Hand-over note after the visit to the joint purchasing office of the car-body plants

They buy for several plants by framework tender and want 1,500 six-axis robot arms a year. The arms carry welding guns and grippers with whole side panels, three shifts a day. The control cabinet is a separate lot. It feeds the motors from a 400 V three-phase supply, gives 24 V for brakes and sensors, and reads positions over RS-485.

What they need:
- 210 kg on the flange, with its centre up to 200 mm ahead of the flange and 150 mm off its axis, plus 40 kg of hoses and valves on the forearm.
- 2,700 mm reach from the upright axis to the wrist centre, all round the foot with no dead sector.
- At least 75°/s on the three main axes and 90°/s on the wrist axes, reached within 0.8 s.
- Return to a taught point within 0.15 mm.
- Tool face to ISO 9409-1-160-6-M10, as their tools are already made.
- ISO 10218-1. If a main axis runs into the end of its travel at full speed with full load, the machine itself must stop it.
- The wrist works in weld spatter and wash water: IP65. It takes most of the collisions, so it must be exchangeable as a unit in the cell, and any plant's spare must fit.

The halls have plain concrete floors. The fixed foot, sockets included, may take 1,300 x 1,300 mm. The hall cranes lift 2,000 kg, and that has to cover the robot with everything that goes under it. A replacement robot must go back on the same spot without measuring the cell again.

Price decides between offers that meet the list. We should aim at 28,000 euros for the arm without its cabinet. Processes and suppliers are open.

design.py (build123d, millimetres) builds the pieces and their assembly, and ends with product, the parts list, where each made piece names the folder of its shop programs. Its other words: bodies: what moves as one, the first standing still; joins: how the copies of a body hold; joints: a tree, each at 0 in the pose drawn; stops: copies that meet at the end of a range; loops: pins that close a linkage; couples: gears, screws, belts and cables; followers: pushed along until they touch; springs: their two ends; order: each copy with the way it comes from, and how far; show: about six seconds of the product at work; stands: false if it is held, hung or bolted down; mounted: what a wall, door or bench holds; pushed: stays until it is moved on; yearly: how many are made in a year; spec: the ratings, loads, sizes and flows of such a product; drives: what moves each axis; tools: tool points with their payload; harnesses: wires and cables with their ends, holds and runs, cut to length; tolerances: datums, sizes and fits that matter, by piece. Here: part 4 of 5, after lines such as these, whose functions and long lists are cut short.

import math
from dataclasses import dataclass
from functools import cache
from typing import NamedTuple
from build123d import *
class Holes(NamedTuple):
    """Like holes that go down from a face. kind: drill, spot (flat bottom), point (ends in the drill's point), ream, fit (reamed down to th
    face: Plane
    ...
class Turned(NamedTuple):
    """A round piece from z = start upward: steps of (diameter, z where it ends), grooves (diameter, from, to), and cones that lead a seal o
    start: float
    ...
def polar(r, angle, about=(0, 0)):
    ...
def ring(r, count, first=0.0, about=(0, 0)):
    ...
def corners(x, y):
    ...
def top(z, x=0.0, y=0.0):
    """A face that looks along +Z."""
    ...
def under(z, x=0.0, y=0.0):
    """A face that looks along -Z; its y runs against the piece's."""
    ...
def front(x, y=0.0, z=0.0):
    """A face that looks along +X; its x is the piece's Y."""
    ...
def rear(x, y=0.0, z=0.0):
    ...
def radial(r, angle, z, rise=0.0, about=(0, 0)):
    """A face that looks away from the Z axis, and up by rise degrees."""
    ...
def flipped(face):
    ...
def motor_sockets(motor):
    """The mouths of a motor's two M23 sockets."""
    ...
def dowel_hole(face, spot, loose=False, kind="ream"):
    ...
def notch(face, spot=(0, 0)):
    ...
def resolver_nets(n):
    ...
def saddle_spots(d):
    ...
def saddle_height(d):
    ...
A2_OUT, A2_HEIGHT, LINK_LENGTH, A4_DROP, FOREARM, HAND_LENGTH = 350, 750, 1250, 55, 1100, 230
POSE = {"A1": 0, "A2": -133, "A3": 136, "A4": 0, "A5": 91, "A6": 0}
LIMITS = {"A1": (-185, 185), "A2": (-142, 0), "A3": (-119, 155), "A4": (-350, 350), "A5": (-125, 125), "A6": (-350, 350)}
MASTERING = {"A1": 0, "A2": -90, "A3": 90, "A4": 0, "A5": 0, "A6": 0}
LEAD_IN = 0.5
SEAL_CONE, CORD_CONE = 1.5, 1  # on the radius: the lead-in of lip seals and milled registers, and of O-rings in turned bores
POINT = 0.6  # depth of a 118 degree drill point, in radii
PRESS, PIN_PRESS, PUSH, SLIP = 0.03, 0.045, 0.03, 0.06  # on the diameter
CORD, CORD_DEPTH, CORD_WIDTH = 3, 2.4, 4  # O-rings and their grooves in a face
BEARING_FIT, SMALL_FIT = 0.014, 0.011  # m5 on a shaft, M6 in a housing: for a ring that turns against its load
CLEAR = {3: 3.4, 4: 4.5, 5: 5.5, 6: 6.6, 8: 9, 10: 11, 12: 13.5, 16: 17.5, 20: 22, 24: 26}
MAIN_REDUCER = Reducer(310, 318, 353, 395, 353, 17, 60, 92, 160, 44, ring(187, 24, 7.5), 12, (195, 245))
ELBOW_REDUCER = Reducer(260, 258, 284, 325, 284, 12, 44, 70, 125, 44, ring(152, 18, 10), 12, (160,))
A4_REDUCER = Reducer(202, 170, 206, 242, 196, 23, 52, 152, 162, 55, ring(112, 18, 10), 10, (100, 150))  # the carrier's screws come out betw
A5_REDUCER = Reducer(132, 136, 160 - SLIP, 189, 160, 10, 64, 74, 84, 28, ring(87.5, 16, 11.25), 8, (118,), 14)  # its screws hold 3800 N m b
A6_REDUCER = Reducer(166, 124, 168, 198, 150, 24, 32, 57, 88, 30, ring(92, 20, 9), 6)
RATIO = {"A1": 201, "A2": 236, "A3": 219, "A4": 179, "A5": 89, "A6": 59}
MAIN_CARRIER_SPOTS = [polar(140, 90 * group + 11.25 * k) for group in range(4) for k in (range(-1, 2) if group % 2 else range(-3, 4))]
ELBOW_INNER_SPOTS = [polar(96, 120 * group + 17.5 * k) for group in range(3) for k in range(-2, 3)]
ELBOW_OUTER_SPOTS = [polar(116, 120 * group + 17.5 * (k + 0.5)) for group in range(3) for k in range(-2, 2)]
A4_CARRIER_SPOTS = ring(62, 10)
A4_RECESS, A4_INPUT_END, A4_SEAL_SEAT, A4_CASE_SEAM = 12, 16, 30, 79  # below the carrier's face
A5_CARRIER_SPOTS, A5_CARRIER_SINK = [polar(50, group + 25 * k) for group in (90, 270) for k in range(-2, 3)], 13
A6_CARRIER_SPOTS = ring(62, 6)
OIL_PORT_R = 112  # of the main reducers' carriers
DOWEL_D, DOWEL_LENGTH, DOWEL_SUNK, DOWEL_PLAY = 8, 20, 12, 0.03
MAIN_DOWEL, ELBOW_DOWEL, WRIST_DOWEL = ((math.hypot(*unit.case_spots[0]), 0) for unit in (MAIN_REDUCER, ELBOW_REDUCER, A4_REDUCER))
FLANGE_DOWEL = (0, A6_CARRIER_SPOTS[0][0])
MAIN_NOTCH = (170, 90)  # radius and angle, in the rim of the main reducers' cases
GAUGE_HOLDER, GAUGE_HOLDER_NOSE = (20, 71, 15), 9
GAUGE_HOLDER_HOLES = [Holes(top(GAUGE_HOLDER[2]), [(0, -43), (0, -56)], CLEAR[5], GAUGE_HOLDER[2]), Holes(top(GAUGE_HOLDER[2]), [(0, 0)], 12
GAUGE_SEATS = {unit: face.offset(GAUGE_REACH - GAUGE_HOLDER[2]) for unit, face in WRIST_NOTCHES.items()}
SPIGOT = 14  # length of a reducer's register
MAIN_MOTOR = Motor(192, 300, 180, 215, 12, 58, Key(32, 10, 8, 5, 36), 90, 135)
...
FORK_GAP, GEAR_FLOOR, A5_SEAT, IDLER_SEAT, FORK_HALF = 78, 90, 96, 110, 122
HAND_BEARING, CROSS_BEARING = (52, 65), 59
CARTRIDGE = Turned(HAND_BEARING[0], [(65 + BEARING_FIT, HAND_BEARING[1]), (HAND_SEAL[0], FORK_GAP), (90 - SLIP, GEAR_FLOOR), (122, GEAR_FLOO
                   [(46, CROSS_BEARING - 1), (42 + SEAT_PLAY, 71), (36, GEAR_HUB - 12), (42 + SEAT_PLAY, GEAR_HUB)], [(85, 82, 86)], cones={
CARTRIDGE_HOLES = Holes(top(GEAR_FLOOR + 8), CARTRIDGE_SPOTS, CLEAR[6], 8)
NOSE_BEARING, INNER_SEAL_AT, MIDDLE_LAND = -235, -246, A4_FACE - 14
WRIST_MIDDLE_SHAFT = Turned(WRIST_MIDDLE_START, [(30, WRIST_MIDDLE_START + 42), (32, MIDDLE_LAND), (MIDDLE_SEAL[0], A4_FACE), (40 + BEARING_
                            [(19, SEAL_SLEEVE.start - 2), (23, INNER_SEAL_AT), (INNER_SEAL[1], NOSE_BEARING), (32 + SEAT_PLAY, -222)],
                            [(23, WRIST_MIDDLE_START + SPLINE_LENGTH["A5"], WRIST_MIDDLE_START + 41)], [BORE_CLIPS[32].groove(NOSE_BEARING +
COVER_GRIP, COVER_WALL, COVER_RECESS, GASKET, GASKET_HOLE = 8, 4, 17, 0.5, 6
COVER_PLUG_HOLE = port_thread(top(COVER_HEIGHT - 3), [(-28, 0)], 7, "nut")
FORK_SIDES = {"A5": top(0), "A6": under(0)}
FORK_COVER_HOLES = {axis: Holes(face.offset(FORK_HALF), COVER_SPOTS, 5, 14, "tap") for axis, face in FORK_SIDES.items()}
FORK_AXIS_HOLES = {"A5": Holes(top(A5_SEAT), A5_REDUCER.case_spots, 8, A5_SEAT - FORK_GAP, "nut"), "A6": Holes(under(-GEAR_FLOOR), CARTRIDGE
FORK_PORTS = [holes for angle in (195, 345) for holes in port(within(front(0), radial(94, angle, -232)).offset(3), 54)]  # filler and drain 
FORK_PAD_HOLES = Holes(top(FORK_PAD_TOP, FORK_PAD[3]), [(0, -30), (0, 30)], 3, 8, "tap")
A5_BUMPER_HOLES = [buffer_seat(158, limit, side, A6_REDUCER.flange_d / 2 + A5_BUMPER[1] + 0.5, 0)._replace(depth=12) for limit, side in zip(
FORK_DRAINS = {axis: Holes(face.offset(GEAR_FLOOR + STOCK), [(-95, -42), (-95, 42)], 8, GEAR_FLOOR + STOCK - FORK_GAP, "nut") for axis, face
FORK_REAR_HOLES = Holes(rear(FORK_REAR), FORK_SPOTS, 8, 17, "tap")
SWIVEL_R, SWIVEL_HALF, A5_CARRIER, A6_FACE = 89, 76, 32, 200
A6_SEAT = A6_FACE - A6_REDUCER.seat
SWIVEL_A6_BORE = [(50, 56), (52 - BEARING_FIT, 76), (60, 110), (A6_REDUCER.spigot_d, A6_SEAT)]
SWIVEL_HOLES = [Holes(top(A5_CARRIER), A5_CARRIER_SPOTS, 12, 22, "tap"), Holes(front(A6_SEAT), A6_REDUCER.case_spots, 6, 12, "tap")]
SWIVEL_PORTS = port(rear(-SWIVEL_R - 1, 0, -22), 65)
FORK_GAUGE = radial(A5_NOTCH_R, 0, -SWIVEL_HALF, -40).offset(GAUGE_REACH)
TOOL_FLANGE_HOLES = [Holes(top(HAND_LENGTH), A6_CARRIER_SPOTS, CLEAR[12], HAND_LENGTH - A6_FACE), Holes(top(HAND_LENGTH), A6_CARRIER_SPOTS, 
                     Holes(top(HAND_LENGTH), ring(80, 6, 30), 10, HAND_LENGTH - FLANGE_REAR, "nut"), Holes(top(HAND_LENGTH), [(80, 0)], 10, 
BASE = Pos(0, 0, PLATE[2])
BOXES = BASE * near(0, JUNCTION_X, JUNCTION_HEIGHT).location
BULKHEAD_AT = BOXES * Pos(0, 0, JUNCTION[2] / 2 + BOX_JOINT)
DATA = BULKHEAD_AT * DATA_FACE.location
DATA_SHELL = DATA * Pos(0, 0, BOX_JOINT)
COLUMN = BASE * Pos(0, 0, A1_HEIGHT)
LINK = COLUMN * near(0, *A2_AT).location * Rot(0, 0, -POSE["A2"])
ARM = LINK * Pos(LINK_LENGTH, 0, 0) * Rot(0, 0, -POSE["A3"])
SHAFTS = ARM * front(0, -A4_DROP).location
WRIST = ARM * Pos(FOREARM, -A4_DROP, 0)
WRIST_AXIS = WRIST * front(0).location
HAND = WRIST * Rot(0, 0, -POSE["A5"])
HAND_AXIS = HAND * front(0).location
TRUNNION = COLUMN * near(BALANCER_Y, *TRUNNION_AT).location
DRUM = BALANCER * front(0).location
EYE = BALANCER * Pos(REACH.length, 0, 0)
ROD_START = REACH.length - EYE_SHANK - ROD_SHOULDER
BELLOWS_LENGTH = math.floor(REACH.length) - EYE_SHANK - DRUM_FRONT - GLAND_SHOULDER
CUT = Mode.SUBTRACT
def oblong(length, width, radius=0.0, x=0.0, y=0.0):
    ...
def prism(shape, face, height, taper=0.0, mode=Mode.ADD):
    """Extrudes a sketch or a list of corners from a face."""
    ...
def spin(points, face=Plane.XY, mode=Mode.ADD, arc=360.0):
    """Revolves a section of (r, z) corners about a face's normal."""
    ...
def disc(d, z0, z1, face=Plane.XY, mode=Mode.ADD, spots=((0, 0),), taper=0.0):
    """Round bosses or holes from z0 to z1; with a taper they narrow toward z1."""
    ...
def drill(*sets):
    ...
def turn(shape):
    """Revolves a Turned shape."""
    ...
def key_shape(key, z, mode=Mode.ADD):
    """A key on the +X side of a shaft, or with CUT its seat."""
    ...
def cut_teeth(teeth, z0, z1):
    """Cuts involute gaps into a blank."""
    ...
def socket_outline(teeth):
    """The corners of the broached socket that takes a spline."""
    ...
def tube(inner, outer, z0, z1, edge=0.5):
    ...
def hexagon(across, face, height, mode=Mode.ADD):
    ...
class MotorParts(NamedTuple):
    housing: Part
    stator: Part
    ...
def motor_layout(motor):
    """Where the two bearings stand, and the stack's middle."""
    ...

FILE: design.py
@cache
def servomotor(motor):
    half, d = motor.square / 2, motor.key.d
    first, second, middle = motor_layout(motor)
    room, cap_from = half - 9, -motor.length + 92
    body = lambda inset: [(*p, 4) for p in ring((half - inset) / math.cos(math.pi / 8), 8, 22.5)]
    with BuildPart() as housing:
        prism(oblong(motor.square, motor.square, 18), top(0), -MOTOR_FLANGE)
        prism(body(2.5), top(0), cap_from)
        prism(body(1), top(cap_from), -motor.length - cap_from)
        chamfer(housing.edges().group_by(Axis.Z)[0], 3)
        disc(motor.spigot_d - SLIP, 0, MOTOR_SPIGOT)
        for mouth in motor_sockets(motor).values():
            spin([(0, -26), (14, -26), (14, -18), (12, -18), (12, 0), (0, 0)], mouth)
        spin([(0, MOTOR_SPIGOT), (d / 2 + 0.5, MOTOR_SPIGOT), (d / 2 + 0.5, first + 14), (31, first + 14), (31, first), (room, first), (room, second + 14), (31, second + 14), (31, second),
              (room, second), (room, 5 - motor.length), (0, 5 - motor.length)], mode=CUT)
        with BuildSketch(), Locations(*ring(motor.circle / 2, 4, 45)):
            if motor.slide:
                SlotCenterToCenter(2 * motor.slide, CLEAR[motor.screw], rotation=90)
            else:
                Circle(CLEAR[motor.screw] / 2)
        extrude(amount=-MOTOR_FLANGE, mode=CUT)
        cap_screw_at = rear(1 - half, -26, 44 - motor.length)
        disc(8, 0, 1.5, cap_screw_at, taper=20)
        hexagon(2.5, cap_screw_at, 1.5, CUT)
    gap, low, high = motor.rotor_d / 2 + 0.7, middle - motor.stack / 2, middle + motor.stack / 2
    with BuildPart() as stator:
        spin([(gap, low), (gap + 3, low), (gap + 3, low - 14, 5), (room - 6, low - 14, 5), (room - 6, low), (room, low), (room, high), (room - 6, high), (room - 6, high + 14, 5), (gap + 3, high + 14, 5), (gap + 3, high), (gap, high)])
    with BuildPart() as rotor:
        turn(Turned(8 - motor.length, [(d, low), (motor.rotor_d, high), (d, motor.shaft)]))
        key_shape(motor.key, 10 + motor.key.length / 2)
        disc(8, motor.shaft - 24, motor.shaft, mode=CUT)
    return MotorParts(housing.part, stator.part, rotor.part, tube(d + 0.05, 62, 0, 14), tube(d + 0.4, 2 * room - 10, second - 28, second), tube(d + 0.6, 56, second - 44, second - 28))


class ReducerParts(NamedTuple):
    case: Part
    carrier: Part
    input: Part
    bearing: Part
    seal: Part
    o_ring: Part


def reducer_layout(unit):
    """Whether the case is closed, the carrier's far end, the bearings' width and where they stand."""
    closed = unit.length - unit.seat > 2 * SPIGOT
    end, width = -unit.length + 9 * closed, min(22, round((unit.length - unit.nose) / 5))
    return closed, end, width, (-unit.nose - 7 - width, end)


def splined_input(unit, z0, z1):
    disc(unit.input_d, 2 - unit.length, -30)
    disc(25, z0, z1, mode=CUT)
    prism(socket_outline(PINION_SPLINE), top(z0), z1 - z0, mode=CUT)


@cache
def reducer(unit):
    closed, end, width, (upper, lower) = reducer_layout(unit)
    waist, room, hole = unit.core_d / 2 - 6, unit.core_d / 2 + 4, unit.input_d / 2 + 0.04
    outside = [(unit.nose_d / 2, -unit.nose)] + [(unit.nose_d / 2, -unit.flange_top), (unit.flange_d / 2, -unit.flange_top), (unit.flange_d / 2, -unit.seat)] * (not unit.ears)
    register = (unit.spigot_d - SLIP) / 2
    if closed:
        outside += [(register, -unit.seat), (register, -unit.seat - SPIGOT), (register - 7, -unit.seat - SPIGOT), (register - 7, -unit.length), (hole, -unit.length), (hole, end - 1), (room, end - 1)]
    else:
        outside += [(register, -unit.seat), (register, -unit.length), (room, -unit.length)]
    groove_r, groove_z = register - CORD_DEPTH, 6 - unit.flange_top if unit.ears else -unit.seat - 5.5
    with BuildPart() as cord, Locations((0, 0, groove_z)):
        Torus(groove_r + 1.5, 1.5)
    with BuildPart() as case:
        spin([*outside, (room, -unit.nose)])
        spin([(groove_r + 1.5 + r, groove_z + z) for r, z in corners(1.5, 2)], mode=CUT)
        if unit.ears:
            with BuildSketch(top(-unit.seat)):
                for x, y in unit.case_spots:
                    SlotCenterPoint((0.96 * x, 0.96 * y), (x, y), unit.ears)
            extrude(amount=unit.seat - unit.flange_top)
        if unit is A4_REDUCER:
            prism(oblong(GAUGE_HOLDER[0], 26, y=-51), GAUGE_SEATS[unit], -10)
            spin(ring(0.7, 4, about=(unit.flange_d / 2, -A4_CASE_SEAM)), mode=CUT)
        if unit is A6_REDUCER:
            prism(oblong(60, 200), GAUGE_SEATS[unit], 5, mode=CUT)
        drill(Holes(top(-unit.flange_top), unit.case_spots, CLEAR[unit.case_screw], unit.seat - unit.flange_top), *case_holes(unit))
    face = (unit.carrier_d - SLIP) / 2
    with BuildPart() as carrier:
        spin([(hole, 0), (face - 1, 0), (face, -1), (face, 1 - unit.nose), (waist, 1 - unit.nose), (waist, upper - 0.1), (room - 1, upper - 0.1), (room - 1, lower + width + 0.1), (waist, lower + width + 0.1), (waist, end), (hole, end)])
        disc(unit.input_d + 9, -44.05, -37.95, mode=CUT)
        drill(*carrier_holes(unit))
        for ring_bore in unit.face_rings:
            spin([((ring_bore + CORD) / 2 + r, z) for r, z in corners(CORD_WIDTH / 2, CORD_DEPTH)], mode=CUT)
        if unit is A6_REDUCER:
            disc(2 * hole, -3, 0)  # its sealing cap
    with BuildPart() as shaft:
        if unit is MAIN_REDUCER:
            splined_input(unit, -76, -30)
        elif unit is ELBOW_REDUCER:
            splined_input(unit, -unit.length, 46 - unit.length)
        elif unit is A4_REDUCER:
            tail = SHAFT_END["A4"] - SPLINE_LENGTH["A4"] - FOREARM - A4_FACE
            land = tail + SPLINE_LENGTH["A4"] + 12
            turn(Turned(tail, [(OUTER_SPLINE.tip_d, land), (unit.input_d, -A4_INPUT_END)], [(34, -A4_INPUT_END)], cones=dict.fromkeys((land, -A4_INPUT_END), SEAL_CONE)))
            cut_teeth(OUTER_SPLINE, tail, tail + SPLINE_LENGTH["A4"] + 4)
        elif unit is A5_REDUCER:
            turn(Turned(A5_CARRIER - AXLE_END, [(GEAR_KEY.d + PRESS, A5_CARRIER - GEAR_HUB), (unit.input_d, -4)], [], [(CLIP_GROOVE[0], A5_CARRIER - CLIP_GROOVE[2], A5_CARRIER - CLIP_GROOVE[1])]))
            key_shape(GEAR_KEY, A5_CARRIER - KEY_AT["gear"])
        else:
            turn(Turned(16 - A6_FACE, [(SMALL_KEY.d + BEARING_FIT, 36 - A6_FACE), (25, 71 - A6_FACE), (unit.input_d, -14)]))
            key_shape(SMALL_KEY, KEY_AT["bevel"] - A6_FACE, CUT)
        add(tube(unit.input_d - 2, unit.input_d + 8, -44, -38))
    return ReducerParts(case.part, carrier.part, shaft.part, tube(2 * waist + 0.06, 2 * room, 0, width), tube(2 * waist + 0.06, 2 * room, -unit.nose - 6, -unit.nose), cord.part)


def case_holes(unit):
    """Dowel holes, mastering notches, the gauge holder's threads, and the elbow reducer's oil windows."""
    face, holes = under(-unit.seat), []
    if unit in GAUGE_SEATS:
        holes.append(Holes(GAUGE_SEATS[unit], GAUGE_HOLDER_HOLES[0].spots, 5, 13, "tap"))
    if unit is MAIN_REDUCER:
        holes += [dowel_hole(face, MAIN_DOWEL, loose=True), notch(top(-unit.nose), polar(*MAIN_NOTCH))]
    if unit is ELBOW_REDUCER:
        holes += [dowel_hole(face, ELBOW_DOWEL, loose=True), notch(radial(unit.nose_d / 2, ELBOW_EAR_ANGLE + MASTERING["A3"], ELBOW_GAUGE_Z - A3_CARRIER)), Holes(under(-unit.length), ring(108, 6, 20), 28, 8)]
    if unit is A4_REDUCER:
        holes.append(dowel_hole(face, WRIST_DOWEL, loose=True))
    return holes


def carrier_holes(unit):
    face = top(0)
    if unit is MAIN_REDUCER:
        return [Holes(face, MAIN_CARRIER_SPOTS, 16, 32, "tap"), Holes(face, [(0, 0)], CARRIER_SEAL[1], 29), Holes(face, ring(OIL_PORT_R, 4), 10, unit.length)]
    if unit is ELBOW_REDUCER:
        return [Holes(face, ELBOW_INNER_SPOTS, 16, 28, "tap"), Holes(face, ELBOW_OUTER_SPOTS, 12, 27, "tap")]
    if unit is A4_REDUCER:
        return [Holes(face, A4_CARRIER_SPOTS, CLEAR[10], unit.length), Holes(face, [(0, 0)], 90, A4_RECESS), Holes(face, [(0, 0)], INPUT_SEAL[1], A4_SEAL_SEAT)]
    if unit is A5_REDUCER:
        return [Holes(face, A5_CARRIER_SPOTS, CLEAR[12], unit.length), Holes(under(-unit.length), A5_CARRIER_SPOTS, 19, A5_CARRIER_SINK)]
    return [Holes(face, A6_CARRIER_SPOTS, 12, 22, "nut"), dowel_hole(face, FLANGE_DOWEL)]


# ================================================================ the copies, in their order of assembly
COPIES = {}  # piece: [(body, place), ...]
JOINS = []


def copy(piece, body, place, *joins):
    """Sets a copy on a body and gives its name; joins are (other copy, kind)."""
    COPIES.setdefault(piece, []).append((body, place))
    name = f"{piece}-{len(COPIES[piece])}"
    JOINS.extend([name, other, kind] for other, kind in joins)
    return name


def placed(piece, shape):
    return [place * shape for _, place in COPIES[piece]]


def point(frame, x=0.0, y=0.0, z=0.0):
    return [round(v, 3) for v in (frame * Pos(x, y, z)).position]


def way(frame, x=0.0, y=0.0, z=0.0):
    return [round(v, 6) for v in (frame * Pos(x, y, z)).position - frame.position]


def put(names, frame, travel):
    """A step: the copies come in along the frame's z, from above if travel is positive."""
    return {"put": [names] if isinstance(names, str) else names, "from": way(frame, z=math.copysign(1, travel)), "travel": abs(travel)}


def fit(piece, body, place, travel, *joins):
    return put(copy(piece, body, place, *joins), place, travel)


def fit_all(piece, body, frame, spots, travel, *joins):
    return put([copy(piece, body, frame * Pos(x, y), *joins) for x, y in spots], frame, travel)


def screw_name(d, length):
    """The sizes that sit in shafts, pins and crush cups and round the wrist's gear rooms come coated with thread lock."""
    return f"Screw M{d}x{length}" + ", thread lock" * ((d, length) in ((6, 20), (8, 18), (8, 25), (8, 85), (8, 100), (8, 120)))


def screws(length, body, frame, holes, grip=0.0, d=None, travel=None):
    """Cap screws into a set of holes, their heads grip above its face."""
    return fit_all(screw_name(d or holes.d, length), body, frame * holes.face.offset(grip).location, holes.spots, travel or length + 2)


def group(name, *steps):
    return {"group": name, "steps": list(steps)}


def bearing(size, place, travel, outer, inner):
    """outer, inner: the body of each ring and, unless it is a push fit, the copy that it is pressed to."""
    return put([copy(f"Bearing {size} {ring_name} ring", body, place, *[(mate, "press") for mate in mates]) for ring_name, (body, *mates) in (("outer", outer), ("inner", inner))], place, travel)


def circlip(groove, body, frame, mate, travel=10):
    clip = next(clip for clip in (*SHAFT_CLIPS.values(), *BORE_CLIPS.values()) if clip.groove_d == groove[0])
    return fit(clip.name, body, frame * Pos(0, 0, (groove[1] + groove[2] - clip.thick) / 2) * Rot(0, 0, 180), travel, (mate, "snap"))


def dowel(body, frame, holes, mate):
    """A diamond pin, its lands square to the line from the register's centre."""
    (x, y), = holes.spots
    return fit("Locating pin", body, frame * holes.face.offset(-DOWEL_SUNK).location * Pos(x, y) * Rot(0, 0, math.degrees(math.atan2(y, x))), 20, (mate, "press"))


def bevel_steps(name, body, apex, shaft, frame, key_at):
    """A bevel gear is pressed over its key up to its shim."""
    gear = BEVELS[name]
    return [fit(f"Shim {gear.key.d}", body, apex * Pos(0, 0, gear.hub_end), -40), {**key_in(gear.key, body, frame, key_at, shaft), "path": [way(frame, x=4), way(apex, z=-40)]},
            fit(name, body, apex, -40, (shaft, "press"))]


def gauge_steps(unit, body, frame):
    place = frame * GAUGE_SEATS[unit].location
    return [fit("Gauge holder", body, place, 20), screws(25, body, place, GAUGE_HOLDER_HOLES[0], d=5), fit("Gauge cartridge", body, place * Pos(0, 0, GAUGE_HOLDER[2]), 20)]


def key_in(key, body, frame, z, shaft):
    place = frame * Pos(key.floor, 0, z)
    return put(copy(f"Key {key.width}x{key.height}x{key.length}", body, place, (shaft, "press")), place * Rot(0, 90, 0), 10)


def reducer_unit(title, unit, case, carrier, shaft):
    """case, carrier, shaft: the body and place of each."""
    return [copy(f"{title} case", *case), copy(f"{title} carrier", *carrier), copy(f"{title} input", *shaft), copy(f"{title} oil seal", *case), copy(f"{title} O-ring", *case),
            *[copy(f"{title} main bearing", case[0], case[1] * Pos(0, 0, z)) for z in reducer_layout(unit)[3]]]


def ring_in(bore, body, place, *joins):
    """An O-ring is stretched or folded into its groove."""
    return {"put": [copy(f"O-ring {bore}x{CORD}", body, place, *joins)], "in_place": "opened"}


def groove_ring(groove, body, frame):
    return ring_in(groove[0], body, frame * Pos(0, 0, sum(groove[1:]) / 2))


def face_rings(unit, body, frame):
    return [fit(f"O-ring {bore}x{CORD}", body, frame * Pos(0, 0, CORD / 2 - CORD_DEPTH), 5) for bore in unit.face_rings]


def carrier_seals(frame, carrier):
    return [*face_rings(MAIN_REDUCER, "column", frame), fit("Carrier seal", "column", frame * Pos(0, 0, -2 - CARRIER_SEAL[2]), 14, (carrier, "press"))]


def port_plugs(body, frame, ports):
    return [fit_all("Socket plug", body, frame * holes.face.offset(-1).location, holes.spots, 22) for holes in ports if holes.fine]


MOTOR_AT = {}


def motor_unit(axis, title, motor, body, place, rotor_body, rotor_place):
    MOTOR_AT[axis] = (copy(f"{title} housing", body, place), copy(f"{title} stator", body, place), copy(f"{title} rotor", rotor_body, rotor_place), motor, place)
    return {"put": [*MOTOR_AT[axis][:3], copy(f"{title} brake", body, place), copy(f"{title} resolver", body, place), *[copy(f"{title} bearing", body, place * Pos(0, 0, z)) for z in motor_layout(motor)[:2]]]}


def main_drive(axis, body, frame, holes, pinion_name):
    """A main motor gets its pinion on the bench, and is then plugged into its reducer."""
    place, rotor = frame * flipped(holes.face).location * Rot(0, 0, 180), f"{axis} rotor"
    return [group(f"{axis} motor", motor_unit(axis, "Main motor", MAIN_MOTOR, body, place, rotor, place), fit(pinion_name, rotor, place, 60), fit(screw_name(8, 85), rotor, place * Pos(0, 0, PINION_END["main"]), 190)),
            put(f"@{axis} motor", place, -230), screws(35, body, frame, holes, MOTOR_FLANGE)]


def buffers(cup, piece, body, frame, seats):
    """A crush cup is screwed to each seat, and its rubber piece pushed on."""
    steps, length = [], CUPS[cup].outside[-1][1]
    for holes in seats:
        place = frame * holes.face.location
        name = copy(cup, body, place)
        steps += [put(name, place, 10), screws(CUP_SCREWS[holes.d], body, frame, holes, CUP_FLOOR, travel=length + 20), fit(piece, body, place * Pos(0, 0, length), 45, (name, "press"))]
    return steps


def holder(piece, body, frame, face):
    return [fit(piece, body, frame * face.location, 10), screws(70, body, frame, Holes(face, HOLDER_SPOTS, 6, 0), HOLDER_GRIP)]


def clamp(d, body, frame, face):
    height = saddle_height(d)
    return [fit(f"Pipe clamp {d}", body, frame * face.location, 20), screws(height + 10, body, frame, Holes(face, saddle_spots(d), 6, 0), height)]


def base_steps():
    a1, stop, foot = COLUMN, BASE * STOP_FACE.location, BASE * Pos(0, 0, FOOT_PAD - 1)
    return [
        {"put": [copy("Floor plate", "base", Pos())]},
        fit_all("Anchor stud", "base", Pos(), ANCHOR_HOLES.spots, 60),
        fit_all("Washer M16", "base", BASE, ANCHOR_HOLES.spots, 60),
        fit_all("Nut M16", "base", BASE * Pos(0, 0, 3), ANCHOR_HOLES.spots, 60),
        *[fit(pin, "base", BASE * Pos(*spot, -FOOT_PIN[1] / 2), 40, ("Floor plate-1", "press")) for pin, spot in zip(("Foot pin", "Diamond foot pin"), PLATE_PIN_HOLES.spots)],
        fit("Base frame", "base", BASE, 100),
        fit_all("Washer M24", "base", foot, FOOT_SPOTS, 60),
        fit_all("Screw M24x70", "base", foot * Pos(0, 0, 4), FOOT_SPOTS, 80),
        *buffers("Long crush cup", "Buffer block", "base", BASE, A1_BUFFER_HOLES),
        fit("Trailing stop", "stop", stop * Pos(0, 0, STOP_PLAY), 50),
        fit("Stop pin", "base", stop, 80, ("Base frame-1", "press")),
        *port_plugs("base", BASE, A1_OIL_DRAIN),
        dowel("base", BASE, BASE_DOWEL_HOLE, "Base frame-1"),
        fit("Washer M8", "base", BASE * EARTH_HOLE.face.location * Pos(*EARTH_HOLE.spots[0]), 5),
        fit_all("Earth screw", "base", BASE * EARTH_HOLE.face.offset(1.6).location, EARTH_HOLE.spots, 18),
        *clamp(TRUNK_D, "base", BASE, BASE_SADDLE),
        put(reducer_unit("Main reducer", MAIN_REDUCER, ("base", a1), ("column", a1), ("A1 rotor", a1)), a1, 80),
        screws(55, "base", BASE, BASE_REDUCER_HOLES, MAIN_REDUCER.seat - MAIN_REDUCER.flange_top),
        *carrier_seals(a1, "Main reducer carrier-1"),
    ]


def gasket(piece, face):
    return fit(piece, "base", face * Pos(0, 0, (BOX_JOINT - BOX_GASKET) / 2), 30)


def box_steps():
    socket, board_spots = BOXES * MOTOR_SOCKET_FACE.location, BULKHEAD_HOLES[1].spots
    return [
        group("junction box",
              fit("Junction box", "base", BOXES, 10),
              {"put": [copy("Wall grommet", "base", BOXES * front(JUNCTION[0] / 2, INLET_Y).location, ("Junction box-1", "snap"))], "from": [1, 0, 0], "travel": 20},
              put([copy("Motor socket", "base", socket), copy("Motor socket insert", "base", socket)], socket, 30),
              screws(12, "base", BOXES, MOTOR_SOCKET_HOLES, 5)),
        put("@junction box", socket, 40),
        screws(16, "base", BASE, BASE_BOX_HOLES, BOX_WALL, travel=130),
        fit_all("Blind plug", "base", BOXES * JUNCTION_ACCESS.face.location, JUNCTION_ACCESS.spots, 10),
        gasket("Junction gasket", BULKHEAD_AT * Pos(0, 0, -BOX_JOINT)),
        fit("Box bulkhead", "base", BULKHEAD_AT, 10),
        fit_all("Countersunk screw", "base", BULKHEAD_AT * Pos(0, 0, BULKHEAD_THICK - 0.1), JUNCTION_PORTS, 20),
        fit("Grommet", "base", DATA * Pos(*GROMMET_AT, -BULKHEAD_THICK), 15, ("Box bulkhead-1", "snap")),
        fit_all("Board spacer", "base", DATA, board_spots, 10),
        fit("Resolver board", "base", DATA * Pos(0, BOARD_Y, BOARD_LIFT), 20),
        screws(16, "base", BULKHEAD_AT, BULKHEAD_HOLES[1], BOARD_LIFT + BOARD[2]),
        gasket("Resolver gasket", DATA),
        group("resolver box", fit("Resolver box", "base", DATA_SHELL, 10), fit("Data socket", "base", DATA_SHELL * DATA_SOCKET_HOLE.face.location, 20), fit("Socket nut", "base", DATA_SHELL * DATA_SOCKET_HOLE.face.offset(-BOX_WALL - 4).location, -12)),
        put("@resolver box", DATA, 40),
    ]


def lid_steps():
    far_end, roof = BOXES * under(-JUNCTION[2] / 2).location, BOXES * ROOF_HOLES.face.location
    return [
        *[{"put": [copy(piece, "base", BASE)], "path": [[0, 0, 3], [0, 450 * side, 0]]} for piece, side in (("Near skirt", -1), ("Far skirt", 1))],
        *[fit("Skirt screw", "base", BASE * face.location, 14) for face in SKIRT_FACES],
        gasket("Resolver gasket", DATA_SHELL * Pos(0, 0, DATA_BOX[2])),
        fit("Resolver lid", "base", DATA_SHELL * Pos(0, 0, DATA_BOX[2] + BOX_JOINT), 20),
        screws(110, "base", BULKHEAD_AT, BULKHEAD_HOLES[0], DATA_BOX[2] + 2 * BOX_JOINT + LID_THICK),
        gasket("Junction gasket", far_end),
        fit("Junction lid", "base", far_end * Pos(0, 0, BOX_JOINT), 20),
        screws(12, "base", BOXES, JUNCTION_HOLES[-1], BOX_JOINT + LID_THICK),
        fit("Box roof", "base", roof, 10),
        fit("Blanking plate", "base", roof * Pos(0, 0, LID_THICK), 10),
        screws(12, "base", BOXES, ROOF_HOLES, 2 * LID_THICK),
    ]

def column_steps():
    return [
        group("column",
              fit("Rotating column", "column", COLUMN, 10),
              *[step for d, face in COLUMN_SADDLES.values() for step in clamp(d, "column", COLUMN, face)],
              *holder("Conduit holder", "column", COLUMN, COLUMN_HOLDER),
              *buffers("Long crush cup", "Buffer block", "column", COLUMN, A2_BUFFER_HOLES),
              *port_plugs("column", COLUMN, OIL_THREADS.values()),
              fit_all("Pad screw", "column", COLUMN * LIMIT_PAD_HOLE.face.location, LIMIT_PAD_HOLE.spots, 14),
              *[fit("Long gauge cartridge", "column", COLUMN * face.location, 75) for face in COLUMN_GAUGES]),
        put("@column", COLUMN, 100),
        screws(80, "column", COLUMN, CARRIER_HOLES["A1"], -CARRIER_SPOT_FACES["A1"].depth, 16, 680),
        *main_drive("A1", "column", COLUMN, MOTOR_HOLES["A1"], "Drive pinion"),
    ]


def link_steps():
    a2, hub, cam = COLUMN * DRIVE_FACES["A2"].location, LINK * HUB_HOLDER.location, LINK * Rot(0, 0, CAM_ANGLE)
    return [
        group("link arm",
              fit("Link arm", "link", LINK, 10),
              dowel("link", LINK, LINK_DOWEL_HOLE, "Link arm-1"),
              put(reducer_unit("Main reducer", MAIN_REDUCER, ("link", LINK * under(A2_CARRIER).location), ("column", a2), ("A2 rotor", a2)), LINK, -80),
              screws(55, "link", LINK, LINK_CASE_HOLES, MAIN_REDUCER.seat - MAIN_REDUCER.flange_top),
              *carrier_seals(a2, "Main reducer carrier-2"),
              *port_plugs("link", LINK, LINK_OIL_HOLES),
              fit_all("Cam pin", "link", LINK * LINK_CAM_HOLES[1].face.offset(1 - CAM_PIN_DEPTH).location, CAM_PIN_SPOTS, 25, ("Link arm-1", "press")),
              put(copy("Stop cam", "link", cam), LINK * CAM_SEAT.location, 25),
              screws(45, "link", cam, CAM_HOLES[0], -CAM_HOLES[0].depth, 12),
              put(copy("Conduit guide", "link", hub), hub * Rot(-90, 0, 0), 280),
              screws(30, "link", LINK, GUIDE_HOLES, -GUIDE_SINK, 5, 45)),
        put("@link arm", LINK, 80),
        screws(80, "column", COLUMN, CARRIER_HOLES["A2"], -CARRIER_SPOT_FACES["A2"].depth, 16),
        *main_drive("A2", "column", COLUMN, MOTOR_HOLES["A2"], "Drive pinion"),
    ]


def balancer_steps():
    head, end, rod = DRUM * Pos(0, 0, DRUM_FRONT), DRUM * under(DRUM_REAR).location, DRUM * Pos(0, 0, ROD_START)
    block, horn = TRUNNION * Pos(0, 0, TRUNNION_SPAN), LINK * Pos(*HORN_AT, HORN_FACE)
    ledge, barrel, pin = COLUMN * LEDGE_HOLES.face.location, head * Pos(0, 0, BARREL_STOP - BARREL.outside[-1][1]), horn * Pos(0, 0, -HORN_HOLE.depth - POINT * LEAD_IN / 2)
    barrel_end, cuff = barrel * under(BARREL.start).location, head * Pos(0, 0, GLAND_SHOULDER)

    def trunnion(holes):
        """A pin gets its bearing on the bench, and is pushed in by hand."""
        place = DRUM * holes.face.location
        name = copy("Trunnion pin", "drum", place)
        return [group(name.lower(), {"put": [name]}, bearing("BS2-2206", place * Pos(0, 0, TRUNNION_COLLAR), 35, ("column",), ("drum", name)), circlip(TRUNNION_PIN.grooves[0], "drum", place, name)),
                put("@" + name.lower(), place, 260), fit(screw_name(8, 100), "drum", place * Pos(0, 0, TRUNNION_PIN.inside[0][1]), 260)]

    return [
        group("counterbalancer",
              fit("Cylinder head", "drum", head, 10),
              group("gland", fit("Rod gland", "drum", head, 10, ("Cylinder head-1", "press")), groove_ring(GLAND.grooves[0], "drum", head)),
              put("@gland", head, -90),
              fit("Rod seal", "drum", head * Pos(0, 0, GLAND.start + 1), -50, ("Rod gland-1", "press")),
              *[fit(name, "drum", head * face.location, 16) for name, face in zip(("Gallery plug", "Burst disc"), GALLERY_FACES)],
              group("piston", fit("Piston rod", "rod", rod, 10), groove_ring(ROD.grooves[2], "rod", rod), fit("Piston", "rod", rod, -50), fit("Piston seal", "rod", rod * Pos(0, 0, PISTON.grooves[0][1] + 0.5), -30),
                    *[{"put": [copy("Guide ring", "rod", rod * Pos(0, 0, (z0 + z1) / 2))], "in_place": "opened"} for _, z0, z1 in PISTON.grooves[1:]]),
              put("@piston", DRUM, -220),
              group("barrel", fit("Cylinder barrel", "drum", barrel, 10), groove_ring(BARREL.grooves[1], "drum", barrel),
                    fit("Barrel cap", "drum", barrel_end, 12, ("Cylinder barrel-1", "press")), fit("Breather filter", "drum", barrel_end * BREATHER_PORT.face.location, 12)),
              put("@barrel", head, -330),
              fit_all("Accumulator", "drum", head * ACCUMULATOR_PORTS.face.location, ACCUMULATOR_PORTS.spots, 20),
              *[fit(name, "drum", head * FITTING_PORTS.face.location * Pos(*spot), 12) for name, spot in zip(("Filling valve", "Pressure gauge"), FITTING_PORTS.spots)],
              fit("Front drum", "drum", DRUM * Pos(0, 0, YOKE_HALF - DRUM_SEAT), -360),
              fit("Trunnion yoke", "drum", DRUM, -40),
              fit_all("Drum pin", "drum", DRUM * Pos(0, 0, 1 - YOKE_HALF), DRUM_PIN_HOLE.spots, -55, ("Trunnion yoke-1", "press")),
              fit("Rear drum", "drum", DRUM * under(DRUM_SEAT - YOKE_HALF).location, 20),
              fit("Drum end", "drum", end, 20),
              fit_all("Tie rod", "drum", DRUM * Pos(0, 0, TIE_TO), TIE_SPOTS, -600),
              *[fit_all(piece, "drum", plate * Pos(0, 0, END_THICK + z), TIE_SPOTS, 18) for piece, z in (("Washer M10", 0), ("Lock nut M10", TIE_WASHER)) for plate in (head, end)],
              # The clips are slipped over the cuffs first, and drawn tight when the bellows sits on gland and rod
              group("bellows", fit("Bellows", "drum", cuff, 10, ("Rod gland-1", "press")),
                    fit("Rear bellows clip", "drum", cuff * Pos(0, 0, CUFF / 2), -20, ("Bellows-1", "clamp")),
                    fit("Front bellows clip", "rod", cuff * Pos(0, 0, BELLOWS_LENGTH - CUFF / 2), 20)),
              put("@bellows", cuff, 180),
              group("eye",
                    fit("Rod eye", "rod", EYE, 10),
                    bearing("BS2-2208", EYE * Pos(0, 0, -EYE_BEARING / 2), 40, ("rod", "Rod eye-1"), ("link", "Eye sleeve-1")),
                    circlip(EYE_GROOVE, "rod", EYE, "Rod eye-1"),
                    fit("Eye sleeve", "link", EYE, -50),
                    circlip(EYE_SLEEVE.grooves[0], "link", EYE, "Eye sleeve-1"),
                    fit("Grease nipple", "rod", EYE * EYE_NIPPLE.location, 10)),
              put("@eye", DRUM, 35)),
        put("@counterbalancer", DRUM, -750),
        fit("Block key", "column", ledge * Pos(BLOCK_KEY_X, 0), 12),
        screws(12, "column", COLUMN, LEDGE_KEY_HOLE, BLOCK_KEY_GRIP),
        dowel("column", COLUMN, LEDGE_DOWEL_HOLE, "Rotating column-1"),
        {"put": [copy("Bearing block", "column", block)], "path": [[0, 0, 17], [0, -60, 0]]},
        fit_all("Screw M12x75", "column", ledge * under(LEDGE_UNDER - BLOCK_SEAT).location, BLOCK_SPOTS, 77),
        fit("Eye bolt", "column", block * EYE_BOLT_FACE.location, 25),
        *[step for holes in YOKE_PIN_HOLES for step in trunnion(holes)],
        circlip(BLOCK_GROOVE, "column", block, "Bearing block-1"),
        fit("Block cap", "column", block * Pos(0, 0, BLOCK_THICK), 10, ("Bearing block-1", "press")),
        fit("Horn pin", "link", pin, 135),
        fit(screw_name(8, 120), "link", pin * Pos(0, 0, HORN_PIN.outside[-1][1]), 155),
        fit("Horn cap", "link", horn, 25, ("Link arm-1", "press")),
    ]


def arm_steps():
    elbow, inner = LINK * Pos(LINK_LENGTH, 0, A3_CARRIER), SHAFTS * Rot(0, 0, SHAFT_TURN)
    a3, sleeve = ARM * Pos(0, 0, A3_CARRIER), LINK * SLEEVE_SEAT.location * SLEEVE_SOLE.location.inverse()
    line = {axis: ARM * front(0, y).location for axis, y in WRIST_MOTOR_Y.items()}

    def wrist_drive(axis, rotor_body, frame, piece):
        flange = line[axis] * Pos(0, 0, ARM_REAR)
        unit = motor_unit(axis, "Wrist motor", WRIST_MOTOR, "arm", flange * Rot(0, 0, -90), rotor_body, frame * Pos(0, 0, ARM_REAR))
        if axis in BELT_LANE:
            hub = [fit(piece, rotor_body, frame, 45), fit(screw_name(8, 25), rotor_body, frame * Pos(0, 0, PULLEY_WEB), 100)]
        else:
            shaft = copy("A6 drive shaft", rotor_body, frame, ("Coupling-1", "press"))
            hub = [fit(piece, rotor_body, frame, 45, (MOTOR_AT[axis][2], "press")),
                   group("inner shaft", {"put": [shaft]}, key_in(INNER_KEY, rotor_body, frame, KEY_AT["inner"], shaft)), put("@inner shaft", frame, 40)]
        return [group(f"{axis} motor", unit, *hub), put(f"@{axis} motor", flange, -130 if axis in BELT_LANE else -680), screws(35, "arm", ARM, WRIST_MOTOR_HOLES[axis], MOTOR_FLANGE, travel=220)]

    return [
        group("arm",
              fit("Arm housing", "arm", ARM, 10),
              *holder("Conduit holder", "arm", ARM, ARM_HOLDER),
              *holder("Twin cable clamp", "arm", ARM, ARM_CLAMP),
              *[dowel("arm", ARM, holes, "Arm housing-1") for holes in ARM_DOWEL_HOLES],
              *port_plugs("arm", ARM, A3_OIL_PORTS),
              bearing("6911", SHAFTS * Pos(0, 0, REAR_BEARING), -160, ("arm", "Arm housing-1"), ("A4 shaft", "A4 drive shaft-1")),
              fit("Bearing retainer", "arm", ARM * REAR_SEAT.location, 160),
              screws(12, "arm", ARM, RETAINER_HOLES, RETAINER_THICK, travel=160),
              group("outer shaft",
                    fit("A4 drive shaft", "A4 shaft", SHAFTS, 10),
                    bearing("6812", SHAFTS * Pos(0, 0, FRONT_BEARING), 60, ("arm",), ("A4 shaft", "A4 drive shaft-1")),
                    circlip(OUTER_SHAFT.grooves[0], "A4 shaft", SHAFTS, "A4 drive shaft-1", 50)),
              put("@outer shaft", SHAFTS, 650),
              {**key_in(OUTER_KEY, "A4 shaft", SHAFTS, KEY_AT["outer"], "A4 drive shaft-1"), "path": [way(SHAFTS, x=4), way(SHAFTS, z=-150)]},
              fit("A4 shaft pulley", "A4 shaft", SHAFTS, -150, ("A4 drive shaft-1", "press")),
              bearing("6007", SHAFTS * Pos(0, 0, PULLEY_BEARING), -125, ("A4 shaft", "A4 shaft pulley-1"), ("A5 shaft", "A5 drive shaft-1")),
              circlip(SHAFT_PULLEYS["A4"].bore_grooves[0], "A4 shaft", SHAFTS, "A4 shaft pulley-1", -110),
              group("middle shaft",
                    fit("A5 drive shaft", "A5 shaft", SHAFTS, 10),
                    bearing("6803", SHAFTS * Pos(0, 0, INNER_BEARING), 100, ("A5 shaft", "A5 drive shaft-1"), ("A6 shaft",)),
                    circlip(MIDDLE_SHAFT.bore_grooves[0], "A5 shaft", SHAFTS, "A5 drive shaft-1", 95),
                    bearing("6707", SHAFTS * Pos(0, 0, MIDDLE_BEARING), 15, ("A4 shaft",), ("A5 shaft", "A5 drive shaft-1")),
                    circlip(MIDDLE_SHAFT.grooves[0], "A5 shaft", SHAFTS, "A5 drive shaft-1")),
              put("@middle shaft", SHAFTS, 690),
              {**key_in(MIDDLE_KEY, "A5 shaft", SHAFTS, KEY_AT["middle"], "A5 drive shaft-1"), "path": [way(SHAFTS, x=4), way(SHAFTS, z=-110)]},
              fit("A5 shaft pulley", "A5 shaft", SHAFTS, -110, ("A5 drive shaft-1", "press")),
              *[{"put": [copy("Timing belt", "arm", line[axis] * Pos(0, 0, sum(lane) / 2) * Rot(0, 0, 180 * (axis == "A5")))], "in_place": "threaded"} for axis, lane in BELT_LANE.items()],
              *wrist_drive("A4", "A4 rotor", line["A4"], "A4 motor pulley"),
              *wrist_drive("A5", "A5 rotor", line["A5"], "A5 motor pulley"),
              *wrist_drive("A6", "A6 shaft", inner, "Coupling"),
              fit("Belt cover", "arm", ARM * Pos(0, 0, BELT_COVER_SEAT - LID_THICK), -30),
              screws(12, "arm", ARM, BELT_COVER_HOLES, LID_THICK),
              fit("Pinion seal", "arm", ARM * Pos(0, 0, A3_CUP_FLOOR - PINION_SEAL[2] - 1), 80, ("Arm housing-1", "press")),
              put(reducer_unit("Elbow reducer", ELBOW_REDUCER, ("arm", a3), ("link", elbow), ("A3 rotor", a3)), ARM, 70),
              screws(50, "arm", ARM, A3_CASE_HOLES, ELBOW_REDUCER.seat - ELBOW_REDUCER.flange_top),
              *face_rings(ELBOW_REDUCER, "link", elbow),
              *main_drive("A3", "arm", ARM, A3_MOTOR_HOLES, "Elbow pinion"),
              *buffers("Short crush cup", "Buffer", "arm", ARM, A3_BUFFER_HOLES),
              *[put([copy("Bung", "arm", ARM * face(side * z, x, y).location, ("Arm housing-1", "press")) for x, y, z in ARM_BUNGS], ARM, 12 * side) for face, side in ((top, 1), (under, -1))]),
        put("@arm", ARM, -60),
        fit("Gauge cartridge", "link", LINK * ELBOW_GAUGE.location, 26),
        {"put": [copy("Conduit sleeve", "link", sleeve)], "path": [way(LINK, z=1.5), way(LINK, x=20), way(LINK, z=130)]},
        *[screws(55, "link", LINK, holes, -1, d) for holes, d in zip(ELBOW_HOLES, (16, 12))],
        fit_all("Countersunk screw", "link", sleeve * SLEEVE_HOLES.face.offset(-0.1).location, SLEEVE_HOLES.spots, 20),
    ]


SIDE = {axis: WRIST * face.location for axis, face in FORK_SIDES.items()}
CROSS = {axis: side * Pos(CROSS_X, 0, 0) for axis, side in SIDE.items()}


def cartridge_steps(body, frame, turn_by, size, gear):
    """A cross shaft gets its bearings and both gears on the bench, where the press can back it up; the cartridge then goes into the fork, turning as the spiral teeth mesh."""
    bevel = f"{size.title()} bevel gear, right hand"
    lead = math.pi * (math.sqrt(8) * BEVELS[bevel].teeth.pitch_r - BEVELS[bevel].face) / math.tan(math.radians(SPIRAL))
    place = frame * Rot(0, 0, turn_by)
    case, shaft = copy("Bearing cartridge", "fork", frame), copy("A5 cross shaft" if size == "large" else "A6 cross shaft", body, place)
    return [
        group(body, {"put": [case]},
              bearing("6004", frame * Pos(0, 0, CROSS_BEARING), -22, ("fork",), (body, shaft)),
              put(shaft, frame, -90),
              fit("Cartridge spacer", body, place, 70),
              bearing("6004", frame * Pos(0, 0, CARTRIDGE.inside[-2][1]), 40, ("fork",), (body, shaft)),
              groove_ring(CARTRIDGE.grooves[0], "fork", frame),
              *bevel_steps(bevel, body, place, shaft, place, KEY_AT["large bevel" if size == "large" else "bevel"]),
              key_in(GEAR_KEY, body, place, KEY_AT["gear"], shaft),
              fit(gear, body, place, 30, (shaft, "press")),
              circlip(CLIP_GROOVE, body, place, shaft)),
        {"put": [f"@{body}"], "path": [way(frame, z=12), way(frame, z=105)], "lead": round(lead), "at": point(frame)},
        screws(20, "fork", frame, CARTRIDGE_HOLES, d=6),
    ]

def wrist_steps():
    inner, apex = WRIST_AXIS * Rot(0, 0, SHAFT_TURN), under(CROSS_X).location
    a4, a5, a6 = WRIST_AXIS * Pos(0, 0, A4_FACE), under(A5_CARRIER).location, HAND_AXIS * Pos(0, 0, A6_FACE)
    a6_turn = Rot(0, 0, POSE["A5"] - 90 - 180 / SMALL_MITRE.count)

    def idler(axis):
        place, body = SIDE[axis] * Pos(IDLER_X, 0, 0), f"{axis} idler"
        axle, gear = copy("Idler axle", "fork", place, ("Wrist fork-1", "press")), copy("Idler gear", body, place * Rot(0, 0, 180 / SPUR_IDLER.count))
        return [put(axle, place, 50),
                group(body, {"put": [gear]}, bearing("6004", place * Pos(0, 0, IDLER.inside[0][1]), 20, (body, gear), ("fork",)), circlip(IDLER.bore_grooves[0], body, place, gear)),
                put(f"@{body}", place, 25), circlip(CLIP_GROOVE, "fork", place, axle)]

    def cover(axis):
        place = SIDE[axis] * Pos(0, 0, FORK_HALF + GASKET)
        return [fit("Cover gasket", "fork", place * Pos(0, 0, -GASKET), 20), fit("Wrist cover", "fork", place, 20), screws(20, "fork", WRIST, FORK_COVER_HOLES[axis], GASKET + COVER_GRIP),
                fit_all("Screw plug", "fork", place * COVER_PLUG_HOLE.face.location, COVER_PLUG_HOLE.spots, 12)]

    return [
        group("wrist",
              fit("Wrist fork", "fork", WRIST, 10),
              *[fit_all("Drain screw", "fork", WRIST * holes.face.offset(-2).location, holes.spots, 45) for holes in FORK_DRAINS.values()],
              *port_plugs("fork", WRIST, FORK_PORTS),
              *[fit("Bumper", "fork", WRIST * holes.face.location, 22) for holes in A5_BUMPER_HOLES],
              fit_all("Plate screw", "fork", WRIST * FORK_PAD_HOLES.face.location, FORK_PAD_HOLES.spots, 10),
              group("hand",
                    fit("Swivel housing", "hand", HAND, 10),
                    *port_plugs("hand", HAND, SWIVEL_PORTS),
                    bearing("6913", SIDE["A6"] * Pos(0, 0, HAND_BEARING[0]), 30, ("hand", "Swivel housing-1"), ("fork", "Bearing cartridge-1")),
                    fit("Hand seal", "hand", SIDE["A6"] * Pos(0, 0, SWIVEL_HALF - HAND_SEAL[2]), 15, ("Swivel housing-1", "press")),
                    group("A6 reducer",
                          {"put": reducer_unit("A6 reducer", A6_REDUCER, ("hand", a6), ("flange", a6), ("A6 input", a6 * a6_turn))},
                          bearing("6205", HAND_AXIS * Pos(0, 0, SWIVEL_A6_BORE[0][1]), -60, ("hand", "Swivel housing-1"), ("A6 input", "A6 reducer input-1")),
                          *bevel_steps("Small bevel gear, left hand", "A6 input", HAND_AXIS * a6_turn, "A6 reducer input-1", HAND_AXIS * a6_turn, KEY_AT["bevel"])),
                    put("@A6 reducer", HAND_AXIS, 135),
                    screws(35, "hand", HAND, SWIVEL_HOLES[1], A6_REDUCER.seat - A6_REDUCER.flange_top),
                    fit("Guard ring", "flange", HAND_AXIS, 30, ("A6 reducer carrier-1", "press")),
                    dowel("flange", a6, carrier_holes(A6_REDUCER)[1], "A6 reducer carrier-1"),
                    fit("Tool flange", "flange", HAND_AXIS, 10),
                    screws(35, "flange", HAND_AXIS, TOOL_FLANGE_HOLES[0], -TOOL_FLANGE_HOLES[1].depth, 12)),
              put("@hand", HAND_AXIS, 200),
              group("A5 reducer",
                    {"put": reducer_unit("A5 reducer", A5_REDUCER, ("fork", WRIST * a5), ("hand", HAND * a5), ("A5 wheel", WRIST * a5))},
                    fit("Spur wheel", "A5 wheel", SIDE["A5"], 30, ("A5 reducer input-1", "press")),
                    circlip(CLIP_GROOVE, "A5 wheel", SIDE["A5"], "A5 reducer input-1"),
                    *face_rings(A5_REDUCER, "hand", HAND * a5)),
              put("@A5 reducer", WRIST, 95),
              screws(25, "fork", WRIST, FORK_AXIS_HOLES["A5"], A5_REDUCER.seat - A5_REDUCER.flange_top, travel=45),
              screws(90, "hand", HAND, SWIVEL_HOLES[0], A5_REDUCER.length - A5_CARRIER_SINK),
              fit("Gauge cartridge", "fork", WRIST * FORK_GAUGE.location, 36),
              *cartridge_steps("A6 wheel", SIDE["A6"], 0, "small", "Spur wheel"),
              group("wrist shafts",
                    fit("Fork flange", "fork", WRIST_AXIS, 10),
                    bearing("6908", WRIST_AXIS * Pos(0, 0, A4_FACE), -30, ("fork",), ("A5 shaft", "A5 wrist shaft-1")),
                    fit("A5 wrist shaft", "A5 shaft", WRIST_AXIS, -125),
                    fit("Middle shaft seal", "fork", WRIST_AXIS * Pos(0, 0, FORK_FLANGE.start + 1), -305, ("Fork flange-1", "press")),
                    fit("Flange spacer", "A5 shaft", WRIST_AXIS, 100),
                    bearing("6908", WRIST_AXIS * Pos(0, 0, FORK_FLANGE.inside[1][1]), 50, ("fork",), ("A5 shaft", "A5 wrist shaft-1")),
                    *bevel_steps("Large bevel gear, left hand", "A5 shaft", WRIST_AXIS * apex, "A5 wrist shaft-1", WRIST_AXIS, KEY_AT["wrist middle"]),
                    fit("A6 wrist shaft", "A6 shaft", inner, -430),
                    fit("Seal sleeve", "A6 shaft", inner, 45, ("A6 wrist shaft-1", "press")),
                    fit("Inner shaft seal", "A5 shaft", WRIST_AXIS * Pos(0, 0, INNER_SEAL_AT), 45, ("A5 wrist shaft-1", "press")),
                    bearing("6002", WRIST_AXIS * Pos(0, 0, NOSE_BEARING), 35, ("A5 shaft",), ("A6 shaft", "A6 wrist shaft-1")),
                    circlip(WRIST_MIDDLE_SHAFT.bore_grooves[0], "A5 shaft", WRIST_AXIS, "A5 wrist shaft-1", 25),
                    *bevel_steps("Small bevel gear, left hand", "A6 shaft", inner * apex, "A6 wrist shaft-1", inner, KEY_AT["wrist inner"])),
              put("@wrist shafts", WRIST_AXIS, -115),
              screws(25, "fork", WRIST, FORK_REAR_HOLES, 10),
              *cartridge_steps("A5 cross", CROSS["A5"], SHAFT_TURN, "large", "Spur pinion"),
              *cartridge_steps("A6 cross", CROSS["A6"], SHAFT_TURN, "small", "Spur pinion"),
              *idler("A5"), *idler("A6"), *cover("A5"), *cover("A6"),
              group("A4 reducer", {"put": reducer_unit("A4 reducer", A4_REDUCER, ("arm", a4), ("fork", a4), ("A4 shaft", a4))}, *face_rings(A4_REDUCER, "fork", a4),
                    fit("Input seal", "fork", a4 * Pos(0, 0, -A4_SEAL_SEAT), 35, ("A4 reducer carrier-1", "press")),
                    screws(180, "arm", ARM, ARM_WRIST_HOLES, A4_FACE - A4_REDUCER.flange_top - WRIST_REAR)),
              put("@A4 reducer", a4, -330),
              screws(180, "fork", WRIST_AXIS, FORK_FLANGE_HOLES[1], A4_REDUCER.length),
              group("wrist housing", fit("Wrist housing", "arm", WRIST_AXIS, 10), dowel("arm", WRIST_AXIS, HOUSING_DOWEL_HOLES[0], "Wrist housing-1")),
              put("@wrist housing", WRIST_AXIS, -200),
              *port_plugs("arm", WRIST_AXIS, HOUSING_PORTS),
              fit("Input seal", "arm", WRIST_AXIS * Pos(0, 0, INPUT_WALL + 1), -140, ("Wrist housing-1", "press"))),
        put("@wrist", WRIST_AXIS, 140),
        *gauge_steps(A4_REDUCER, "arm", a4),
        *gauge_steps(A6_REDUCER, "hand", a6),
    ]


ORDER = [*base_steps(), *box_steps(), *column_steps(), *link_steps(), *arm_steps(), *wrist_steps(), *balancer_steps(), *lid_steps()]


# ================================================================ joints and drives
def hinge(name, on, moves, frame, sense=1, **more):
    return {"name": name, "type": "hinge", "on": on, "moves": moves, "at": point(frame), "axis": way(frame, z=sense), **more}


def axis_joint(name, on, moves, frame, sense):
    return hinge(name, on, moves, frame, sense, range=[limit - POSE[name] for limit in LIMITS[name]])


def shaft_joint(body, on, frame, z, sense=1):
    return hinge(body, on, body, frame * Pos(0, 0, z), sense)


JOINTS = [
    axis_joint("A1", "base", "column", COLUMN, -1),
    axis_joint("A2", "column", "link", LINK * Pos(0, 0, LINK_SEAT), -1),
    axis_joint("A3", "link", "arm", ARM * Pos(0, 0, A3_SEAT), -1),
    axis_joint("A4", "arm", "fork", WRIST_AXIS * Pos(0, 0, A4_FACE - 80), 1),
    axis_joint("A5", "fork", "hand", WRIST, -1),
    axis_joint("A6", "hand", "flange", HAND_AXIS * Pos(0, 0, A6_SEAT), 1),
    hinge("trailing stop", "base", "stop", BASE * STOP_FACE.offset(STOP_THICK / 2).location, range=[-STOP_SWING, STOP_SWING]),
    hinge("trunnion", "column", "drum", TRUNNION),
    {"name": "stroke", "type": "slide", "on": "drum", "moves": "rod", "at": point(DRUM, z=DRUM_FRONT), "axis": way(DRUM, z=1)},
    *[shaft_joint(f"{axis} rotor", on, MOTOR_AT[axis][4], -60) for axis, on in (("A1", "column"), ("A2", "column"), ("A3", "arm"), ("A4", "arm"), ("A5", "arm"))],
    shaft_joint("A4 shaft", "arm", SHAFTS, -38),
    shaft_joint("A5 shaft", "fork", WRIST_AXIS, -290),
    shaft_joint("A6 shaft", "fork", WRIST_AXIS, NOSE_BEARING + 4),
    *[shaft_joint(f"{axis} {name}", "fork", side * Pos(x, 0, 0), z) for axis, side in SIDE.items() for name, x, z in (("cross", CROSS_X, 84), ("idler", IDLER_X, sum(GEAR_LANE) / 2), ("wheel", 0, 84))],
    shaft_joint("A6 input", "hand", HAND_AXIS, 64),
]
STOPS = {"trailing stop": (["Trailing stop-1", "Buffer block-2"], ["Trailing stop-1", "Buffer block-1"]), "A2": (["Link arm-1", "Buffer block-4"], ["Stop cam-1", "Buffer block-3"]),
         "A3": (["Link arm-1", "Buffer-2"], ["Link arm-1", "Buffer-1"]), "A5": (["A6 reducer case-1", "Bumper-2"], ["A6 reducer case-1", "Bumper-1"])}  # what meets at the lower and at the upper end


def mesh(follows, drive, ratio, follower, driver, **more):
    return {"follows": follows, "drive": drive, "ratio": ratio, "between": [follower, driver], **more}


COUPLES = [
    mesh("A1 rotor", "A1", -RATIO["A1"], "Main reducer input-1", "Main reducer carrier-1", unit=True),
    mesh("A2 rotor", "A2", RATIO["A2"], "Main reducer input-2", "Main reducer case-2", unit=True),
    mesh("A3 rotor", "A3", RATIO["A3"], "Elbow reducer input-1", "Elbow reducer case-1", unit=True),
    mesh("A4 shaft", "A4", -RATIO["A4"], "A4 reducer input-1", "A4 reducer carrier-1", unit=True),
    {"follows": "A4 rotor", "drive": "A4 shaft", "between": ["A4 motor pulley-1", "A4 shaft pulley-1"], "belt": "Timing belt-1"},
    mesh("A5 wheel", "A5", RATIO["A5"], "A5 reducer input-1", "A5 reducer carrier-1", unit=True),
    mesh("A5 idler", "A5 wheel", -SPUR_WHEEL.count / SPUR_IDLER.count, "Idler gear-1", "Spur wheel-1"),
    mesh("A5 cross", "A5 idler", -SPUR_IDLER.count / SPUR_PINION.count, "Spur pinion-1", "Idler gear-1"),
    mesh("A5 shaft", "A5 cross", 1, "Large bevel gear, left hand-1", "Large bevel gear, right hand-1"),
    {"follows": "A5 rotor", "drive": "A5 shaft", "between": ["A5 motor pulley-1", "A5 shaft pulley-1"], "belt": "Timing belt-2"},
    mesh("A6 input", "A6", -RATIO["A6"], "A6 reducer input-1", "A6 reducer carrier-1", unit=True),
    mesh("A6 wheel", "A6 input", -1, "Small bevel gear, right hand-1", "Small bevel gear, left hand-1"),
    mesh("A6 idler", "A6 wheel", -SPUR_WHEEL.count / SPUR_IDLER.count, "Idler gear-2", "Spur wheel-2"),
    mesh("A6 cross", "A6 idler", -SPUR_IDLER.count / SPUR_PINION.count, "Spur pinion-2", "Idler gear-2"),
    mesh("A6 shaft", "A6 cross", 1, "Small bevel gear, left hand-2", "Small bevel gear, right hand-2"),
]
# Rated: the motor's stall torque through the gearing at 80 to 85%. At A2 the counterbalancer adds up to 7400 N m, which isn't listed
RATINGS = {"A1": (4600, 13800, 86), "A2": (5400, 16000, 84), "A3": (4900, 12000, 84), "A4": (1200, 3000, 100), "A5": (1130, 2200, 110), "A6": (700, 1500, 184)}  # N m rated and peak, degrees a second
COUPLED = {"A5": {"with": "A4"}, "A6": {"with": "A4"}}  # the A6 motor turns with A5 as well
DRIVES = [{"joint": axis, "by": list(MOTOR_AT[axis][1:3]), "rated": rated, "peak": peak, "speed": speed, "brake": True, **COUPLED.get(axis, {})} for axis, (rated, peak, speed) in RATINGS.items()]


# ================================================================ wiring
# The cabinet holds the drive amplifiers, the brake outputs and the stop circuit, which cuts the drives and drops the brakes.
#   Motor socket: six three-phase outputs of 400 V (A1 to A3 10 A in a work cycle, 16 A at stall, 50 A peak; A4 to A6 5 A, 15 A peak), six brake outputs of 24 V 1.2 A, and earth;
#                 one screened six-core cable to each motor's power plug, whose earth core also earths the casting; the base has an earth screw of its own;
#                 each screen is clamped all round, in the plug's metal shell and on the socket's earthed screen frame
#   Data socket:  24 V 0.25 A and RS-485 to the resolver board; one screened cable of four twisted pairs from there to each motor's resolver and temperature sensor;
#                 its screen is on pin 9 at both ends, and the board earths it to the box
LINES = ("resolver", "power")
POWER_PINS = (("U{n}", "brown"), ("V{n}", "black"), ("PE", "green-yellow"), ("BRAKE{n}", "red 0.5 mm2"), ("BRAKE{n}_0V", "blue 0.5 mm2"), ("W{n}", "grey"))
RESOLVER_COLOURS = ("white", "brown", "green", "yellow", "grey", "pink", "blue", "red", "screen")


def hold(by, frame, z):
    return {"by": by, "at": point(frame, z=z), "along": way(frame, y=1)}


def twin_holds(name, by, frame, lines=LINES):
    return {f"{name} {line}": hold(by, frame, z) for line, z in zip(lines, HOLDER_BORES)}


def led(frame, *spots):
    return [point(frame, *spot) for spot in spots]


def motor_ends():
    for axis, (housing, _, _, motor, place) in MOTOR_AT.items():
        for line, mouth in motor_sockets(motor).items():
            yield f"{axis} {line}", {"on": housing, "by": "M23", "at": point(place * mouth.location), "out": way(place * mouth.location, z=1), "keyed": "by its insert and the length of its lead"}


def motor_cables(n):
    size, d, amps = (2.5, 10.5, 10) if n < 4 else (1, 8, 5)
    return [{"kind": f"4x{size}+2x0.5 screened robot cable", "d": d, "from": "motor socket", "to": f"A{n} power",
             "cores": [[net.format(n=n), str(6 * n + k - 6), str(k), colour, {"P": 0, "B": 1.2}.get(net[0], amps)] for k, (net, colour) in enumerate(POWER_PINS, 1)]},
            {"kind": "8x0.14 screened robot cable", "from": f"J{n}", "to": f"A{n} resolver",
             "cores": [[net, str(k), str(k), colour, 0.05] for k, (net, colour) in enumerate(zip(resolver_nets(n), RESOLVER_COLOURS), 1)]}]


def arm_runs(line, lane, lengths):
    """One conduit from the column round A2, through the link arm and round A3; lane is its place from the link arm's inner side."""
    up = HOLDER_BORES[lane]
    return [{"via": ["under deck", lengths[0], *led(COLUMN, (-150, -190 - up / 3, 22), (-50, -175 - up / 1.5, 80)), f"column {line}"], "cover": "braid"},
            {"via": [f"column {line}", lengths[1], *led(COLUMN, (275, -150 - up, 128), (365, -190 - up, 204), (395, -HUB_TOP - up, 379), (350, -HUB_TOP - up, 465)), f"hub {line}",
                     lengths[2], *led(LINK * SLEEVE_SEAT.location, (0, 400, up - 8), (0, -18, up)), *led(ARM, (35, 5, 240 + up), (55, 75, 262 + up), (130, 122, 262 + up), (215, 108, 232 + up)), f"arm {line}"], "cover": "conduit 28"},
            {"via": [f"arm {line}", lengths[3], *led(ARM, (205 + up, 140, 20), (130 + up, 165, -80 - up / 2), (20, 140, -TUBE_R - up)), f"motors {line}"], "cover": "braid"},
            *[[f"motors {line}", length, f"A{n} {line}"] for n, length in enumerate(lengths[4:], 3)]]


INLET, OUTLET = BOXES * MOTOR_SOCKET_FACE.offset(-10).location, DATA_SHELL * DATA_SOCKET_HOLE.face.offset(-12).location
